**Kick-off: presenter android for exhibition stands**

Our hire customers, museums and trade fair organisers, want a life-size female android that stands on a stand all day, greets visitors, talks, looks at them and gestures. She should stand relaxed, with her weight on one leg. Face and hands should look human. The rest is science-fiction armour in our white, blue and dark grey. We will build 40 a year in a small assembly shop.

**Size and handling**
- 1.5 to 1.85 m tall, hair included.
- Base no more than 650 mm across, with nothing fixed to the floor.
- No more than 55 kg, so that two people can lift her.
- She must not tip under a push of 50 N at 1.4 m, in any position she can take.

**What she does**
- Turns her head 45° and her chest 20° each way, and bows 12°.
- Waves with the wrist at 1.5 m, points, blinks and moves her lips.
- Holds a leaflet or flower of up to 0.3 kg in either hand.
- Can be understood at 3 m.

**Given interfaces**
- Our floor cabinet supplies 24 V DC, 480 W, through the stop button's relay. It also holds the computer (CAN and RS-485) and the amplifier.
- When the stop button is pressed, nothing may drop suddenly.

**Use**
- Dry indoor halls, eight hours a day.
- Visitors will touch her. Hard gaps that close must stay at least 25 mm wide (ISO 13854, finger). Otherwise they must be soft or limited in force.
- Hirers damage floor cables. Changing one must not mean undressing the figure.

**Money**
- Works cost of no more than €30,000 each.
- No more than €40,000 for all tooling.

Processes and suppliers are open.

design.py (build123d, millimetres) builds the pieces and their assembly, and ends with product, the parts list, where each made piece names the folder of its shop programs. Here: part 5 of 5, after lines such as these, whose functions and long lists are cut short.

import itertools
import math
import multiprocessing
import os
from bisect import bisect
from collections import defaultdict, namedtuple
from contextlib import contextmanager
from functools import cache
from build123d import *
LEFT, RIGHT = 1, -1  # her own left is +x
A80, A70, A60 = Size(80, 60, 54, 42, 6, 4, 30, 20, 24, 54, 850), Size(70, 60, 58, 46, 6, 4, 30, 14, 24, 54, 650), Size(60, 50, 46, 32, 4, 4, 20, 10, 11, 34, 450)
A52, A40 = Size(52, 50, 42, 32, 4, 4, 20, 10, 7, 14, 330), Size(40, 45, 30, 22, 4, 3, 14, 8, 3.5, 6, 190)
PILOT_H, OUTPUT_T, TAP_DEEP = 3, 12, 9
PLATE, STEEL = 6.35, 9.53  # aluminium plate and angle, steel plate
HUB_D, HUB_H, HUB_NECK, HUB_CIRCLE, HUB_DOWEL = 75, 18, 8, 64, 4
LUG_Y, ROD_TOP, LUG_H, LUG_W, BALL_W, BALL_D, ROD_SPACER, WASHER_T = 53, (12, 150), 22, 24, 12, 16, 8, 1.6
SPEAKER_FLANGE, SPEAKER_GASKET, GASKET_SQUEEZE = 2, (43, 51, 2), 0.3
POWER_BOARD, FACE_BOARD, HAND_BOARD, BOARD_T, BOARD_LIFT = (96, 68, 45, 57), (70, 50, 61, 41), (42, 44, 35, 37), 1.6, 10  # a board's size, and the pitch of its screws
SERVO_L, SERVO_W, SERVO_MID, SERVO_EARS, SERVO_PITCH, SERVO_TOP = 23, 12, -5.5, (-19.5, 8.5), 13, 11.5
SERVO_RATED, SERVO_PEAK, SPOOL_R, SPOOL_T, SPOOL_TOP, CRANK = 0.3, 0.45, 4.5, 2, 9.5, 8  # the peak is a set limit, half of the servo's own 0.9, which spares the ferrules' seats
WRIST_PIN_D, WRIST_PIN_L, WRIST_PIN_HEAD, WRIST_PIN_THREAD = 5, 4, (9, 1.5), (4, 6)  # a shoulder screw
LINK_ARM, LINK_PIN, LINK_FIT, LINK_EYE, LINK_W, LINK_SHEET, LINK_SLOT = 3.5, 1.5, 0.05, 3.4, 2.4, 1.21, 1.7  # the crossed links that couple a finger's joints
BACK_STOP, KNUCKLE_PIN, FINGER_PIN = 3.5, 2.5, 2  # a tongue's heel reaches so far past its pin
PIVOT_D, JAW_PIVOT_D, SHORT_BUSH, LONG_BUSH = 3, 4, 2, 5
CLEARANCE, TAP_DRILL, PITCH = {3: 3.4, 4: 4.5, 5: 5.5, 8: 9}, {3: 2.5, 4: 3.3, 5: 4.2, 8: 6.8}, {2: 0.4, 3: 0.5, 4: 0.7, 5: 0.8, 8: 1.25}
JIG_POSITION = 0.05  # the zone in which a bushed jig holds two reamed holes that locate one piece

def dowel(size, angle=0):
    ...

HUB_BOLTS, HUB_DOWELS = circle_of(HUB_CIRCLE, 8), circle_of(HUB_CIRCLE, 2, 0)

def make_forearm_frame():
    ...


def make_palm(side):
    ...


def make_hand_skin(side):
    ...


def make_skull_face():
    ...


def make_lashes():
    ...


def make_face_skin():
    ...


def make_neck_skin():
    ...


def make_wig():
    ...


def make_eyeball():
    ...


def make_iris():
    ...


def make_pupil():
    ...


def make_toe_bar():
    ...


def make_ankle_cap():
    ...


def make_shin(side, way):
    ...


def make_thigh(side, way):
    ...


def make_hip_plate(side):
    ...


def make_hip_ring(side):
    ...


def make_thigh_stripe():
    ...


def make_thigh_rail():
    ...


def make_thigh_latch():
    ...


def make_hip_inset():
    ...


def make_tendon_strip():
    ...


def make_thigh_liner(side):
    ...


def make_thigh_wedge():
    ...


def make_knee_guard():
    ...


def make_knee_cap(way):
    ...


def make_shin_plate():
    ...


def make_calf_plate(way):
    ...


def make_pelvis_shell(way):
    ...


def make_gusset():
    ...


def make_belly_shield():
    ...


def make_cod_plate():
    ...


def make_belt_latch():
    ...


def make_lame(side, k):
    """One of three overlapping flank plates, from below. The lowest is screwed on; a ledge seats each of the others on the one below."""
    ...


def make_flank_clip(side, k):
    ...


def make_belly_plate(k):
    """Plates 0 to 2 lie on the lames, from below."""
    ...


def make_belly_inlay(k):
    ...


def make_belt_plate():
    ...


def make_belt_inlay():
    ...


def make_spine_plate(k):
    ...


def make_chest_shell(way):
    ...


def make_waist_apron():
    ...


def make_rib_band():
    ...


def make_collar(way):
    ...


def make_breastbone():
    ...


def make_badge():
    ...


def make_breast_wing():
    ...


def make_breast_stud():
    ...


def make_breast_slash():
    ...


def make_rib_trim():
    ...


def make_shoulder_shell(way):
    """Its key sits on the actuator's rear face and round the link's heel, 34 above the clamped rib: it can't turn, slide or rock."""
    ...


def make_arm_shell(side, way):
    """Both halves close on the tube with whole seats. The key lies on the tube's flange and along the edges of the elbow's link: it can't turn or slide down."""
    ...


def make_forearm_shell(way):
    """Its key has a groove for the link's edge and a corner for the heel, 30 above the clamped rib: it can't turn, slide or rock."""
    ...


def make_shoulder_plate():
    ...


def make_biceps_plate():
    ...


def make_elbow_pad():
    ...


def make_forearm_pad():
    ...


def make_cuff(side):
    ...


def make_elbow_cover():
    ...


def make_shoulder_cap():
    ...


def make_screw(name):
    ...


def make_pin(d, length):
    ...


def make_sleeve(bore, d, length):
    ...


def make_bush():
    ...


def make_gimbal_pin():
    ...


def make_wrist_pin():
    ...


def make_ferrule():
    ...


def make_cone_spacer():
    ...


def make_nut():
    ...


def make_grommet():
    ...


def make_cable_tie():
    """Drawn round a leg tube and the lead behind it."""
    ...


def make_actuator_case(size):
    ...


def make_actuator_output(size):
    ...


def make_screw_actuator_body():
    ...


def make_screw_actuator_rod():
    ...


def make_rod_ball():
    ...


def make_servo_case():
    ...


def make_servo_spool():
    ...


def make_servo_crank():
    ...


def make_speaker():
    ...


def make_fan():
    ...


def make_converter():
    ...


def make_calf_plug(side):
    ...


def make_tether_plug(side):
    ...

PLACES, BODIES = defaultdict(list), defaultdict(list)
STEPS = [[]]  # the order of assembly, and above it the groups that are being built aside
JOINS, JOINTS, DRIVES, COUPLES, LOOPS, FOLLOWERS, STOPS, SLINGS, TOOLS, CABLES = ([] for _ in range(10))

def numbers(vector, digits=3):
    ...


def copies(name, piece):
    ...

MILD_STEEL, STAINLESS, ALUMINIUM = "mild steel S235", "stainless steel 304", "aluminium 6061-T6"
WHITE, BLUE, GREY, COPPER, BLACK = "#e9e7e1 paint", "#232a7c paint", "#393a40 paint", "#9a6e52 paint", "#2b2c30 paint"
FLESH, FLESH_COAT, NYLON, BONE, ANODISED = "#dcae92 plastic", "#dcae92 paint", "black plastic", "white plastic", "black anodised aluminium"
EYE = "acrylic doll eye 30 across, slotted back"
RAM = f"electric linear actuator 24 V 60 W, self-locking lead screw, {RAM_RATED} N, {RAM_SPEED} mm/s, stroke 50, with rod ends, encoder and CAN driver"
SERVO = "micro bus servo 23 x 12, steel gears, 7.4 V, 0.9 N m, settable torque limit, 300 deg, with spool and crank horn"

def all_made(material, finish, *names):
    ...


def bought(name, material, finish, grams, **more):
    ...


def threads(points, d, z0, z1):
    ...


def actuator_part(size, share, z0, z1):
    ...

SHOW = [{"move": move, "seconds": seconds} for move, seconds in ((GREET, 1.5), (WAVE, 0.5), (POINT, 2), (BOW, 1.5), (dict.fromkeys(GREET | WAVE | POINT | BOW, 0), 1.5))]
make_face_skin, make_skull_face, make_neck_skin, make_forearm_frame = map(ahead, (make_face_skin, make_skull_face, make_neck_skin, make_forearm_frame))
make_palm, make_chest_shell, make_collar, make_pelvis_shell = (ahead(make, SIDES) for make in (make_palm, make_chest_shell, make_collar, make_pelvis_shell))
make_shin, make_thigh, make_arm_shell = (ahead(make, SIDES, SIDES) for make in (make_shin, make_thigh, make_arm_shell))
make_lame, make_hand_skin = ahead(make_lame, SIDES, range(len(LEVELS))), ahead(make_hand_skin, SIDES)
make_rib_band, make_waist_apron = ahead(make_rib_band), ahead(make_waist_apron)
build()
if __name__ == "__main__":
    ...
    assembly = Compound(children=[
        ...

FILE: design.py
        *copies("Toe bar", make_toe_bar()),  # Toe bar
        *copies("Left ankle cap", make_ankle_cap(LEFT)),  # Left ankle cap
        *copies("Right ankle cap", make_ankle_cap(RIGHT)),  # Right ankle cap
        *copies("Left shoulder front", make_shoulder_shell(LEFT, -1)),  # Left shoulder front
        *copies("Left shoulder back", make_shoulder_shell(LEFT, 1)),  # Left shoulder back
        *copies("Left outer knee cap", make_knee_cap(LEFT, 1)),  # Left outer knee cap
        *copies("Left outer calf plate", make_calf_plate(LEFT, 1)),  # Left outer calf plate
        *copies("Left inner knee cap", make_knee_cap(LEFT, -1)),  # Left inner knee cap
        *copies("Left inner calf plate", make_calf_plate(LEFT, -1)),  # Left inner calf plate
        *copies("Right shoulder front", make_shoulder_shell(RIGHT, -1)),  # Right shoulder front
        *copies("Right shoulder back", make_shoulder_shell(RIGHT, 1)),  # Right shoulder back
        *copies("Right outer knee cap", make_knee_cap(RIGHT, 1)),  # Right outer knee cap
        *copies("Right outer calf plate", make_calf_plate(RIGHT, 1)),  # Right outer calf plate
        *copies("Right inner knee cap", make_knee_cap(RIGHT, -1)),  # Right inner knee cap
        *copies("Right inner calf plate", make_calf_plate(RIGHT, -1)),  # Right inner calf plate
        *copies("Left hip plate", make_hip_plate(LEFT)),  # Left hip plate
        *copies("Right hip plate", make_hip_plate(RIGHT)),  # Right hip plate
        *copies("Left shin plate", make_shin_plate(LEFT)),  # Left shin plate
        *copies("Right shin plate", make_shin_plate(RIGHT)),  # Right shin plate
        *copies("Left breast wing", make_breast_wing(LEFT)),  # Left breast wing
        *copies("Right breast wing", make_breast_wing(RIGHT)),  # Right breast wing
        *copies("Left hip ring", make_hip_ring(LEFT)),  # Left hip ring
        *copies("Right hip ring", make_hip_ring(RIGHT)),  # Right hip ring
        *copies("Left thigh stripe", make_thigh_stripe(LEFT)),  # Left thigh stripe
        *copies("Right thigh stripe", make_thigh_stripe(RIGHT)),  # Right thigh stripe
        *copies("Left thigh liner", make_thigh_liner(LEFT)),  # Left thigh liner
        *copies("Right thigh liner", make_thigh_liner(RIGHT)),  # Right thigh liner
        *copies("Left knee guard", make_knee_guard(LEFT)),  # Left knee guard
        *copies("Right knee guard", make_knee_guard(RIGHT)),  # Right knee guard
        *copies("Left belt latch", make_belt_latch(LEFT)),  # Left belt latch
        *copies("Right belt latch", make_belt_latch(RIGHT)),  # Right belt latch
        *copies("Left breast stud", make_breast_stud(LEFT)),  # Left breast stud
        *copies("Right breast stud", make_breast_stud(RIGHT)),  # Right breast stud
        *copies("Left rib trim", make_rib_trim(LEFT)),  # Left rib trim
        *copies("Right rib trim", make_rib_trim(RIGHT)),  # Right rib trim
        *copies("Left shoulder plate", make_shoulder_plate(LEFT)),  # Left shoulder plate
        *copies("Right shoulder plate", make_shoulder_plate(RIGHT)),  # Right shoulder plate
        *copies("Left hip inset", make_hip_inset(LEFT)),  # Left hip inset
        *copies("Right hip inset", make_hip_inset(RIGHT)),  # Right hip inset
        *copies("Left thigh latch", make_thigh_latch(LEFT)),  # Left thigh latch
        *copies("Right thigh latch", make_thigh_latch(RIGHT)),  # Right thigh latch
        *copies("Left tendon strip", make_tendon_strip(LEFT)),  # Left tendon strip
        *copies("Right tendon strip", make_tendon_strip(RIGHT)),  # Right tendon strip
        *copies("Left thigh rail", make_thigh_rail(LEFT)),  # Left thigh rail
        *copies("Right thigh rail", make_thigh_rail(RIGHT)),  # Right thigh rail
        *copies("Left thigh wedge", make_thigh_wedge(LEFT)),  # Left thigh wedge
        *copies("Right thigh wedge", make_thigh_wedge(RIGHT)),  # Right thigh wedge
        *copies("Left breast slash", make_breast_slash(LEFT)),  # Left breast slash
        *copies("Right breast slash", make_breast_slash(RIGHT)),  # Right breast slash
        *copies("Forearm front", make_forearm_shell(-1)),  # Forearm front
        *copies("Forearm back", make_forearm_shell(1)),  # Forearm back
        *copies("Lower belly plate", make_belly_plate(0)),  # Lower belly plate
        *copies("Lower spine plate", make_spine_plate(0)),  # Lower spine plate
        *copies("Lower belly inlay", make_belly_inlay(0)),  # Lower belly inlay
        *copies("Left lower flank clip", make_flank_clip(LEFT, 0)),  # Left lower flank clip
        *copies("Right lower flank clip", make_flank_clip(RIGHT, 0)),  # Right lower flank clip
        *copies("Middle belly plate", make_belly_plate(1)),  # Middle belly plate
        *copies("Middle spine plate", make_spine_plate(1)),  # Middle spine plate
        *copies("Left middle flank clip", make_flank_clip(LEFT, 1)),  # Left middle flank clip
        *copies("Right middle flank clip", make_flank_clip(RIGHT, 1)),  # Right middle flank clip
        *copies("Upper belly plate", make_belly_plate(2)),  # Upper belly plate
        *copies("Upper spine plate", make_spine_plate(2)),  # Upper spine plate
        *copies("Upper belly inlay", make_belly_inlay(2)),  # Upper belly inlay
        *copies("Left upper flank clip", make_flank_clip(LEFT, 2)),  # Left upper flank clip
        *copies("Right upper flank clip", make_flank_clip(RIGHT, 2)),  # Right upper flank clip
        *copies("Belt inlay", make_belt_inlay()),  # Belt inlay
        *copies("Belly shield", make_belly_shield()),  # Belly shield
        *copies("Cod plate", make_cod_plate()),  # Cod plate
        *copies("Elbow pad", make_elbow_pad()),  # Elbow pad
        *copies("Forearm pad", make_forearm_pad()),  # Forearm pad
        *copies("Left cuff", make_cuff(LEFT)),  # Left cuff
        *copies("Right cuff", make_cuff(RIGHT)),  # Right cuff
        *copies("Shoulder cap", make_shoulder_cap()),  # Shoulder cap
        *copies("Gusset", make_gusset()),  # Gusset
        *copies("Belt plate", make_belt_plate()),  # Belt plate
        *copies("Breastbone", make_breastbone()),  # Breastbone
        *copies("Biceps plate", make_biceps_plate()),  # Biceps plate
        *copies("Elbow cover", make_elbow_cover()),  # Elbow cover
        *copies("Badge", make_badge()),  # Badge
        *copies("Wig", make_wig()),  # Wig
        *copies("Left lashes", make_lashes(LEFT)),  # Left lashes
        *copies("Right lashes", make_lashes(RIGHT)),  # Right lashes
        *copies("Eyeball", make_eyeball()),  # Eyeball
        *copies("Iris", make_iris()),  # Iris
        *copies("Pupil", make_pupil()),  # Pupil
        *copies("Actuator 80 case", make_actuator_case(A80)),  # Actuator 80 case
        *copies("Actuator 80 output", make_actuator_output(A80)),  # Actuator 80 output
        *copies("Actuator 70 case", make_actuator_case(A70)),  # Actuator 70 case
        *copies("Actuator 70 output", make_actuator_output(A70)),  # Actuator 70 output
        *copies("Actuator 60 case", make_actuator_case(A60)),  # Actuator 60 case
        *copies("Actuator 60 output", make_actuator_output(A60)),  # Actuator 60 output
        *copies("Actuator 52 case", make_actuator_case(A52)),  # Actuator 52 case
        *copies("Actuator 52 output", make_actuator_output(A52)),  # Actuator 52 output
        *copies("Actuator 40 case", make_actuator_case(A40)),  # Actuator 40 case
        *copies("Actuator 40 output", make_actuator_output(A40)),  # Actuator 40 output
        *copies("Screw actuator body", make_screw_actuator_body()),  # Screw actuator body
        *copies("Screw actuator rod", make_screw_actuator_rod()),  # Screw actuator rod
        *copies("Rod end ball", make_rod_ball()),  # Rod end ball
        *copies("Servo case", make_servo_case()),  # Servo case
        *copies("Servo spool", make_servo_spool()),  # Servo spool
        *copies("Servo crank", make_servo_crank()),  # Servo crank
        *copies("Speaker", make_speaker()),  # Speaker
        *copies("Speaker gasket", make_sleeve(*SPEAKER_GASKET)),  # Speaker gasket
        *copies("Fan", make_fan()),  # Fan
        *copies("Servo supply", make_converter()),  # Servo supply
        *copies("Tether plug", make_tether_plug(RIGHT)),  # Tether plug
        *copies("Calf plug", make_calf_plug(RIGHT)),  # Calf plug
        *copies("Signal tether plug", make_tether_plug(LEFT)),  # Signal tether plug
        *copies("Signal calf plug", make_calf_plug(LEFT)),  # Signal calf plug
        *copies("Flanged bush", make_bush()),  # Flanged bush
        *copies("Rod end spacer", make_cone_spacer()),  # Rod end spacer
        *copies("Washer M8", make_sleeve(8.4, 16, WASHER_T)),  # Washer M8
        *copies("Nut M8", make_nut()),  # Nut M8
        *copies("Waist grommet", make_grommet()),  # Waist grommet
        *copies("Cable tie", make_cable_tie()),  # Cable tie
        *copies("Board spacer", make_sleeve(3.2, 6, BOARD_LIFT)),  # Board spacer
        *copies("Gimbal pin", make_gimbal_pin()),  # Gimbal pin
        *copies("Wrist pin", make_wrist_pin()),  # Wrist pin
        *copies("Knuckle pin", make_pin(KNUCKLE_PIN, 16)),  # Knuckle pin
        *copies("Finger pin", make_pin(FINGER_PIN, 12)),  # Finger pin
        *copies("Eye shaft", make_pin(3, 32)),  # Eye shaft
        *copies("Cap pin", make_pin(3, 20)),  # Cap pin
        *copies("Link pin 1.5x5", make_pin(LINK_PIN, 5)),  # Link pin 1.5x5
        *copies("Link pin 1.5x10", make_pin(LINK_PIN, 10)),  # Link pin 1.5x10
        *copies("Link pin 1.5x12", make_pin(LINK_PIN, 12)),  # Link pin 1.5x12
        *copies("Dowel 2x10", make_pin(2, 10)),  # Dowel 2x10
        *copies("Dowel 3x10", make_pin(3, 10)),  # Dowel 3x10
        *copies("Dowel 4x16", make_pin(HUB_DOWEL, 16)),  # Dowel 4x16
        *copies("Ferrule", make_ferrule()),  # Ferrule
        *copies("Short pivot bush", make_sleeve(2.25, PIVOT_D, SHORT_BUSH)),  # Short pivot bush
        *copies("Long pivot bush", make_sleeve(2.25, PIVOT_D, LONG_BUSH)),  # Long pivot bush
        *copies("Jaw bush", make_sleeve(3, JAW_PIVOT_D, LONG_BUSH)),  # Jaw bush
        *copies("Button screw M3x6", make_screw("ISO7380 M3x6")),  # Button screw M3x6
        *copies("Cap screw M2x5", make_screw("ISO4762 M2x5")),  # Cap screw M2x5
        *copies("Cap screw M2x8", make_screw("ISO4762 M2x8")),  # Cap screw M2x8
        *copies("Button screw M4x12", make_screw("ISO7380 M4x12")),  # Button screw M4x12
        *copies("Button screw M4x16", make_screw("ISO7380 M4x16")),  # Button screw M4x16
        *copies("Cap screw M3x10", make_screw("ISO4762 M3x10")),  # Cap screw M3x10
        *copies("Cap screw M3x12", make_screw("ISO4762 M3x12")),  # Cap screw M3x12
        *copies("Cap screw M3x14", make_screw("ISO4762 M3x14")),  # Cap screw M3x14
        *copies("Cap screw M3x16", make_screw("ISO4762 M3x16")),  # Cap screw M3x16
        *copies("Cap screw M3x6", make_screw("ISO4762 M3x6")),  # Cap screw M3x6
        *copies("Cap screw M3x8", make_screw("ISO4762 M3x8")),  # Cap screw M3x8
        *copies("Cap screw M4x14", make_screw("ISO4762 M4x14")),  # Cap screw M4x14
        *copies("Cap screw M4x16", make_screw("ISO4762 M4x16")),  # Cap screw M4x16
        *copies("Cap screw M4x25", make_screw("ISO4762 M4x25")),  # Cap screw M4x25
        *copies("Cap screw M5x20", make_screw("ISO4762 M5x20")),  # Cap screw M5x20
        *copies("Cap screw M8x30", make_screw("ISO4762 M8x30")),  # Cap screw M8x30
        *copies("Cap screw M8x35", make_screw("ISO4762 M8x35")),  # Cap screw M8x35
        *copies("Countersunk screw M8x20", make_screw("ISO10642 M8x20")),  # Countersunk screw M8x20
        *copies("Tapping screw 2.2x6.5", make_screw("TAPPING 2.2x6.5")),  # Tapping screw 2.2x6.5
        *copies("Tapping screw 2.2x9.5", make_screw("TAPPING 2.2x9.5")),  # Tapping screw 2.2x9.5
        *copies("Tapping screw 2.9x13", make_screw("TAPPING 2.9x13")),  # Tapping screw 2.9x13
        *copies("Tapping screw 2.9x9.5", make_screw("TAPPING 2.9x9.5")),  # Tapping screw 2.9x9.5
        *copies("Forearm frame", make_forearm_frame()),  # Forearm frame
        *copies("Left palm", make_palm(LEFT)),  # Left palm
        *copies("Right palm", make_palm(RIGHT)),  # Right palm
        *copies("Skull face", make_skull_face()),  # Skull face
        *copies("Neck skin", make_neck_skin()),  # Neck skin
        *copies("Face skin", make_face_skin()),  # Face skin
        *copies("Left shin front", make_shin(LEFT, -1)),  # Left shin front
        *copies("Left thigh front", make_thigh(LEFT, -1)),  # Left thigh front
        *copies("Left shin back", make_shin(LEFT, 1)),  # Left shin back
        *copies("Left thigh back", make_thigh(LEFT, 1)),  # Left thigh back
        *copies("Right shin front", make_shin(RIGHT, -1)),  # Right shin front
        *copies("Right thigh front", make_thigh(RIGHT, -1)),  # Right thigh front
        *copies("Right shin back", make_shin(RIGHT, 1)),  # Right shin back
        *copies("Right thigh back", make_thigh(RIGHT, 1)),  # Right thigh back
        *copies("Pelvis front", make_pelvis_shell(-1)),  # Pelvis front
        *copies("Chest front", make_chest_shell(-1)),  # Chest front
        *copies("Collar front", make_collar(-1)),  # Collar front
        *copies("Left upper arm front", make_arm_shell(LEFT, -1)),  # Left upper arm front
        *copies("Right upper arm front", make_arm_shell(RIGHT, -1)),  # Right upper arm front
        *copies("Pelvis back", make_pelvis_shell(1)),  # Pelvis back
        *copies("Chest back", make_chest_shell(1)),  # Chest back
        *copies("Collar back", make_collar(1)),  # Collar back
        *copies("Left upper arm back", make_arm_shell(LEFT, 1)),  # Left upper arm back
        *copies("Right upper arm back", make_arm_shell(RIGHT, 1)),  # Right upper arm back
        *copies("Left lower lame", make_lame(LEFT, 0)),  # Left lower lame
        *copies("Right lower lame", make_lame(RIGHT, 0)),  # Right lower lame
        *copies("Left middle lame", make_lame(LEFT, 1)),  # Left middle lame
        *copies("Right middle lame", make_lame(RIGHT, 1)),  # Right middle lame
        *copies("Left upper lame", make_lame(LEFT, 2)),  # Left upper lame
        *copies("Right upper lame", make_lame(RIGHT, 2)),  # Right upper lame
        *copies("Rib band", make_rib_band()),  # Rib band
        *copies("Waist apron", make_waist_apron()),  # Waist apron
        *copies("Left hand skin", make_hand_skin(LEFT)),  # Left hand skin
        *copies("Right hand skin", make_hand_skin(RIGHT)),  # Right hand skin
    ])

    product = {
        "name": "Standing presenter android",
        "yearly": 40,
        "pieces": {
            **all_made(MILD_STEEL, BLACK, "Base disc", "Foot plate", "Foot bracket", "Left ankle post", "Left leg tube", "Right ankle post", "Right leg tube",
                       "Pelvis plate", "Waist deck", "Waist cheek", "Rod lug"),
            **all_made("PA12", NYLON, "Shell carrier", "Cap hinge", "Head frame", "Eye cradle", "Eye carrier", "Eye link", "Mouth anchor", "Chin anchor", "Speaker box"),
            **all_made(STAINLESS, "stainless steel", "Long finger link", "Short finger link", "Thumb link"),
            **all_made(ALUMINIUM, "aluminium", "Tension drum", "Wrist cross"),
            **all_made(ALUMINIUM, ANODISED, "Waist hub", "Waist cross", "Side plate", "Cross bar", "Neck deck", "Forearm hub", "Speaker tray", "Board tray",
                       "Shoulder seat", "Arm link", "Forearm link", "Neck link", "Gimbal link", "Head link", "Arm tube", "Neck post"),
            **all_made("FR4", "green plastic", "Power board", "Face board", "Hand board"),
            **all_made("PA12", FLESH_COAT, "Left eyelid", "Right eyelid", "Jaw"),
            **all_made("PA12", BONE, "Skull face", "Skull back", "Teeth", "Forearm frame", "Knuckle", "Finger base", "Finger middle", "Finger tip",
                       "Thumb root", "Thumb middle", "Thumb tip", "Left palm", "Right palm"),
            **all_made("silicone", FLESH, "Left hand skin", "Right hand skin", "Neck skin", "Face skin"),
            **all_made("silicone", "#e9e7e1 plastic", "Waist apron", "Rib band"),
            **all_made("PA12", BLUE, "Sole", "Heel cup", "Left hip plate", "Right hip plate", "Left shin plate", "Right shin plate", "Left breast wing",
                       "Right breast wing", "Lower belly inlay", "Upper belly inlay", "Belt inlay", "Belly shield", "Cod plate", "Elbow pad", "Forearm pad",
                       "Left cuff", "Right cuff", "Shoulder cap"),
            **all_made("PA12", WHITE, "Toe cap", "Heel", "Left shoe quarter", "Right shoe quarter", "Left shin front", "Left thigh front", "Left shoulder front",
                       "Left shin back", "Left thigh back", "Left shoulder back", "Right shin front", "Right thigh front", "Right shoulder front", "Right shin back",
                       "Right thigh back", "Right shoulder back", "Pelvis front", "Chest front", "Forearm front", "Pelvis back", "Chest back",
                       "Left upper arm front", "Left upper arm back", "Right upper arm front", "Right upper arm back",
                       "Forearm back", "Left lower lame", "Right lower lame", "Left middle lame", "Right middle lame", "Left upper lame",
                       "Right upper lame"),
            **all_made("PA12", GREY, "Instep guard", "Left ankle cap", "Right ankle cap", "Left outer knee cap", "Left outer calf plate", "Left inner knee cap",
                       "Left inner calf plate", "Right outer knee cap", "Right outer calf plate", "Right inner knee cap", "Right inner calf plate", "Left hip ring",
                       "Right hip ring", "Left thigh stripe", "Right thigh stripe", "Left thigh liner", "Right thigh liner", "Left knee guard", "Right knee guard",
                       "Left belt latch", "Right belt latch", "Left breast stud", "Right breast stud", "Left rib trim", "Right rib trim", "Left shoulder plate",
                       "Right shoulder plate", "Left thigh latch", "Right thigh latch", "Left tendon strip", "Right tendon strip", "Collar front", "Collar back",
                       "Lower belly plate", "Lower spine plate", "Left lower flank clip", "Right lower flank clip", "Middle belly plate", "Middle spine plate",
                       "Left middle flank clip", "Right middle flank clip", "Upper belly plate", "Upper spine plate", "Left upper flank clip", "Right upper flank clip",
                       "Gusset", "Belt plate", "Breastbone", "Biceps plate", "Elbow cover"),
            **all_made("PA12", COPPER, "Toe bar", "Left thigh rail", "Right thigh rail", "Left thigh wedge", "Right thigh wedge", "Left breast slash",
                       "Right breast slash", "Badge"),
            **all_made("PA12", BLACK, "Left hip inset", "Right hip inset"),
            "Wig": bought("grey bob wig with fringe, synthetic fibre on a stretch cap", "fabric", "#8b8794 fabric", 130),
            "Left lashes": bought("strip of false eyelashes, left", "fabric", "black fabric", 0.1),
            "Right lashes": bought("strip of false eyelashes, right", "fabric", "black fabric", 0.1),
            "Eyeball": bought(EYE, "acrylic", "white plastic", 4),
            "Iris": bought(EYE, "acrylic", "#3a2620 plastic", 0.5),
            "Pupil": bought(EYE, "acrylic", "black plastic", 0.1),
            "Actuator 80 case": actuator_part(A80, 0.8, 0, TAP_DEEP),
            "Actuator 80 output": actuator_part(A80, 0.2, A80.length, A80.length - TAP_DEEP),
            "Actuator 70 case": actuator_part(A70, 0.8, 0, TAP_DEEP),
            "Actuator 70 output": actuator_part(A70, 0.2, A70.length, A70.length - TAP_DEEP),
            "Actuator 60 case": actuator_part(A60, 0.8, 0, TAP_DEEP),
            "Actuator 60 output": actuator_part(A60, 0.2, A60.length, A60.length - TAP_DEEP),
            "Actuator 52 case": actuator_part(A52, 0.8, 0, TAP_DEEP),
            "Actuator 52 output": actuator_part(A52, 0.2, A52.length, A52.length - TAP_DEEP),
            "Actuator 40 case": actuator_part(A40, 0.8, 0, TAP_DEEP),
            "Actuator 40 output": actuator_part(A40, 0.2, A40.length, A40.length - TAP_DEEP),
            "Screw actuator body": bought(RAM, "aluminium", ANODISED, 450),
            "Screw actuator rod": bought(RAM, "stainless steel", "ground steel", 70),
            "Rod end ball": bought(RAM, "bearing steel", "ground steel", 10),
            "Servo case": bought(SERVO, "aluminium", ANODISED, 19),
            "Servo spool": bought(SERVO, "steel", "steel", 2, threads=threads([(0, 0)], 3, SPOOL_TOP, 2)),
            "Servo crank": bought(SERVO, "aluminium", "aluminium", 2, threads=threads([(0, CRANK)], 2, SERVO_TOP, 7.5)),
            "Speaker": bought("speaker 52 square, 4 ohm 5 W", "steel", "black plastic", 60),
            "Speaker gasket": bought("self-adhesive foam gasket ring 43 x 51 x 2 for a 52 speaker", "foam", "black foam", 0.2),
            "Fan": bought("fan 40 x 10, 24 V 1.2 W", "pbt", "black plastic", 15),
            "Servo supply": bought("step-down servo supply 24 V to 7.4 V, 25 A lasting, 50 A peak", "aluminium", "aluminium", 90),
            "Tether plug": bought("keyed locking cable plug 28 across, two poles, 24 V 25 A", "zinc", "black plastic", 60),
            "Calf plug": bought("keyed in-line plug and socket 18 across, two poles, 24 V 25 A", "pa66", "black plastic", 18),
            "Signal tether plug": bought("keyed locking cable plug 22 across, screened, eight poles of 3 A", "zinc", "black plastic", 40),
            "Signal calf plug": bought("keyed in-line plug and socket 14 across, eight poles of 2 A", "pa66", "black plastic", 11),
            "Flanged bush": bought("flanged composite bush 8 x 10 x 7.5", "mild steel strip with sintered bronze and PTFE lining", "tin-plated steel", 2.3),
            "Rod end spacer": bought("conical rod end spacer 8.2 x 18 x 8", "steel", "zinc steel", 8),
            "Washer M8": {"bought": "ISO7089 M8"},
            "Nut M8": {"bought": "ISO4032 M8"},
            "Waist grommet": bought("rubber sleeve grommet for a hole of 20", "rubber", "black rubber", 2),
            "Cable tie": bought("nylon tie of 220 N, 4.8 wide, as a cord grip round tube and lead", "pa66", "black plastic", 1.45),
            "Board spacer": bought("nylon spacer sleeve 3.2 x 6 x 10", "pa6", "white plastic", 0.25),
            "Gimbal pin": bought("hardened dowel pin ISO 8735 8 x 24, tapped M5 for a puller", "hardened steel", "ground steel", 8),
            "Wrist pin": bought("low-head shoulder screw, shoulder 5 x 4, M4 x 6, hexagon socket", "hardened steel", "blackened steel", 1.8,
                                threads=[{"male": True, "d": WRIST_PIN_THREAD[0], "pitch": PITCH[WRIST_PIN_THREAD[0]], "from": [0, 0, 0], "to": [0, 0, -WRIST_PIN_THREAD[1]]}]),
            "Knuckle pin": {"bought": "ISO2338 2.5x16"},
            "Finger pin": {"bought": "ISO2338 2x12"},
            "Eye shaft": {"bought": "ISO2338 3x32"},
            "Cap pin": {"bought": "ISO2338 3x20"},
            **{f"Link pin 1.5x{long}": bought(f"knurled hinge pin 1.5 x {long}, hardened, with a straight knurl of 1.65 on one end", "hardened steel", "ground steel", round(0.014 * long, 2)) for long in (5, 10, 12)},

            **{f"Dowel {size}": {"bought": f"ISO2338 {size}"} for size in ("2x10", "3x10", "4x16")},
            "Ferrule": bought("brass end cap 2.5 x 3 for a Bowden sheath of 1.5", "brass", "brass", 0.08),
            "Short pivot bush": bought("brass spacer bush 2.25 x 3 x 2, outside h7", "brass", "brass", 0.05),
            "Long pivot bush": bought("brass spacer bush 2.25 x 3 x 5, outside h7", "brass", "brass", 0.13),
            "Jaw bush": bought("brass spacer bush 3 x 4 x 5, outside h7", "brass", "brass", 0.23),
            "Button screw M3x6": {"bought": "ISO7380 M3x6"},
            "Cap screw M2x5": {"bought": "ISO4762 M2x5"},
            "Cap screw M2x8": {"bought": "ISO4762 M2x8"},
            "Button screw M4x12": {"bought": "ISO7380 M4x12"},
            "Button screw M4x16": {"bought": "ISO7380 M4x16"},
            "Cap screw M3x10": {"bought": "ISO4762 M3x10"},
            "Cap screw M3x12": {"bought": "ISO4762 M3x12"},
            "Cap screw M3x14": {"bought": "ISO4762 M3x14"},
            "Cap screw M3x16": {"bought": "ISO4762 M3x16"},
            "Cap screw M3x6": {"bought": "ISO4762 M3x6"},
            "Cap screw M3x8": {"bought": "ISO4762 M3x8"},
            "Cap screw M4x14": {"bought": "ISO4762 M4x14"},
            "Cap screw M4x16": {"bought": "ISO4762 M4x16"},
            "Cap screw M4x25": {"bought": "ISO4762 M4x25"},
            "Cap screw M5x20": {"bought": "ISO4762 M5x20"},
            "Cap screw M8x30": {"bought": "ISO4762 M8x30"},
            "Cap screw M8x35": {"bought": "ISO4762 M8x35"},
            "Countersunk screw M8x20": {"bought": "ISO10642 M8x20"},
            "Tapping screw 2.2x6.5": {"bought": "TAPPING 2.2x6.5"},
            "Tapping screw 2.2x9.5": {"bought": "TAPPING 2.2x9.5"},
            "Tapping screw 2.9x13": {"bought": "TAPPING 2.9x13"},
            "Tapping screw 2.9x9.5": {"bought": "TAPPING 2.9x9.5"},
        },
        "bodies": BODIES,
        "joins": JOINS,
        "joints": JOINTS,
        "loops": LOOPS,
        "couples": COUPLES,
        "followers": FOLLOWERS,
        "stops": STOPS,
        "slings": SLINGS,
        "drives": DRIVES,
        "tools": TOOLS,
        "cables": CABLES,
        "order": STEPS[0],
        "show": SHOW,
        "tolerances": {piece: {"features": [{"at": numbers((x, y, z)), "position": JIG_POSITION} for x, y in holes]}
                       for piece, holes, z in (("Waist hub", HUB_DOWELS, (HUB_NECK + HUB_H) / 2), ("Waist deck", HUB_DOWELS, STEEL / 2), ("Neck deck", [(0, 0), dowel(A40)], STEEL / 2))},
        "spec": {"grams": 51200, "volts": 24, "watts": 480},  # the mass is an estimate: 30 kg for the figure and 21.2 kg for the disc
    }
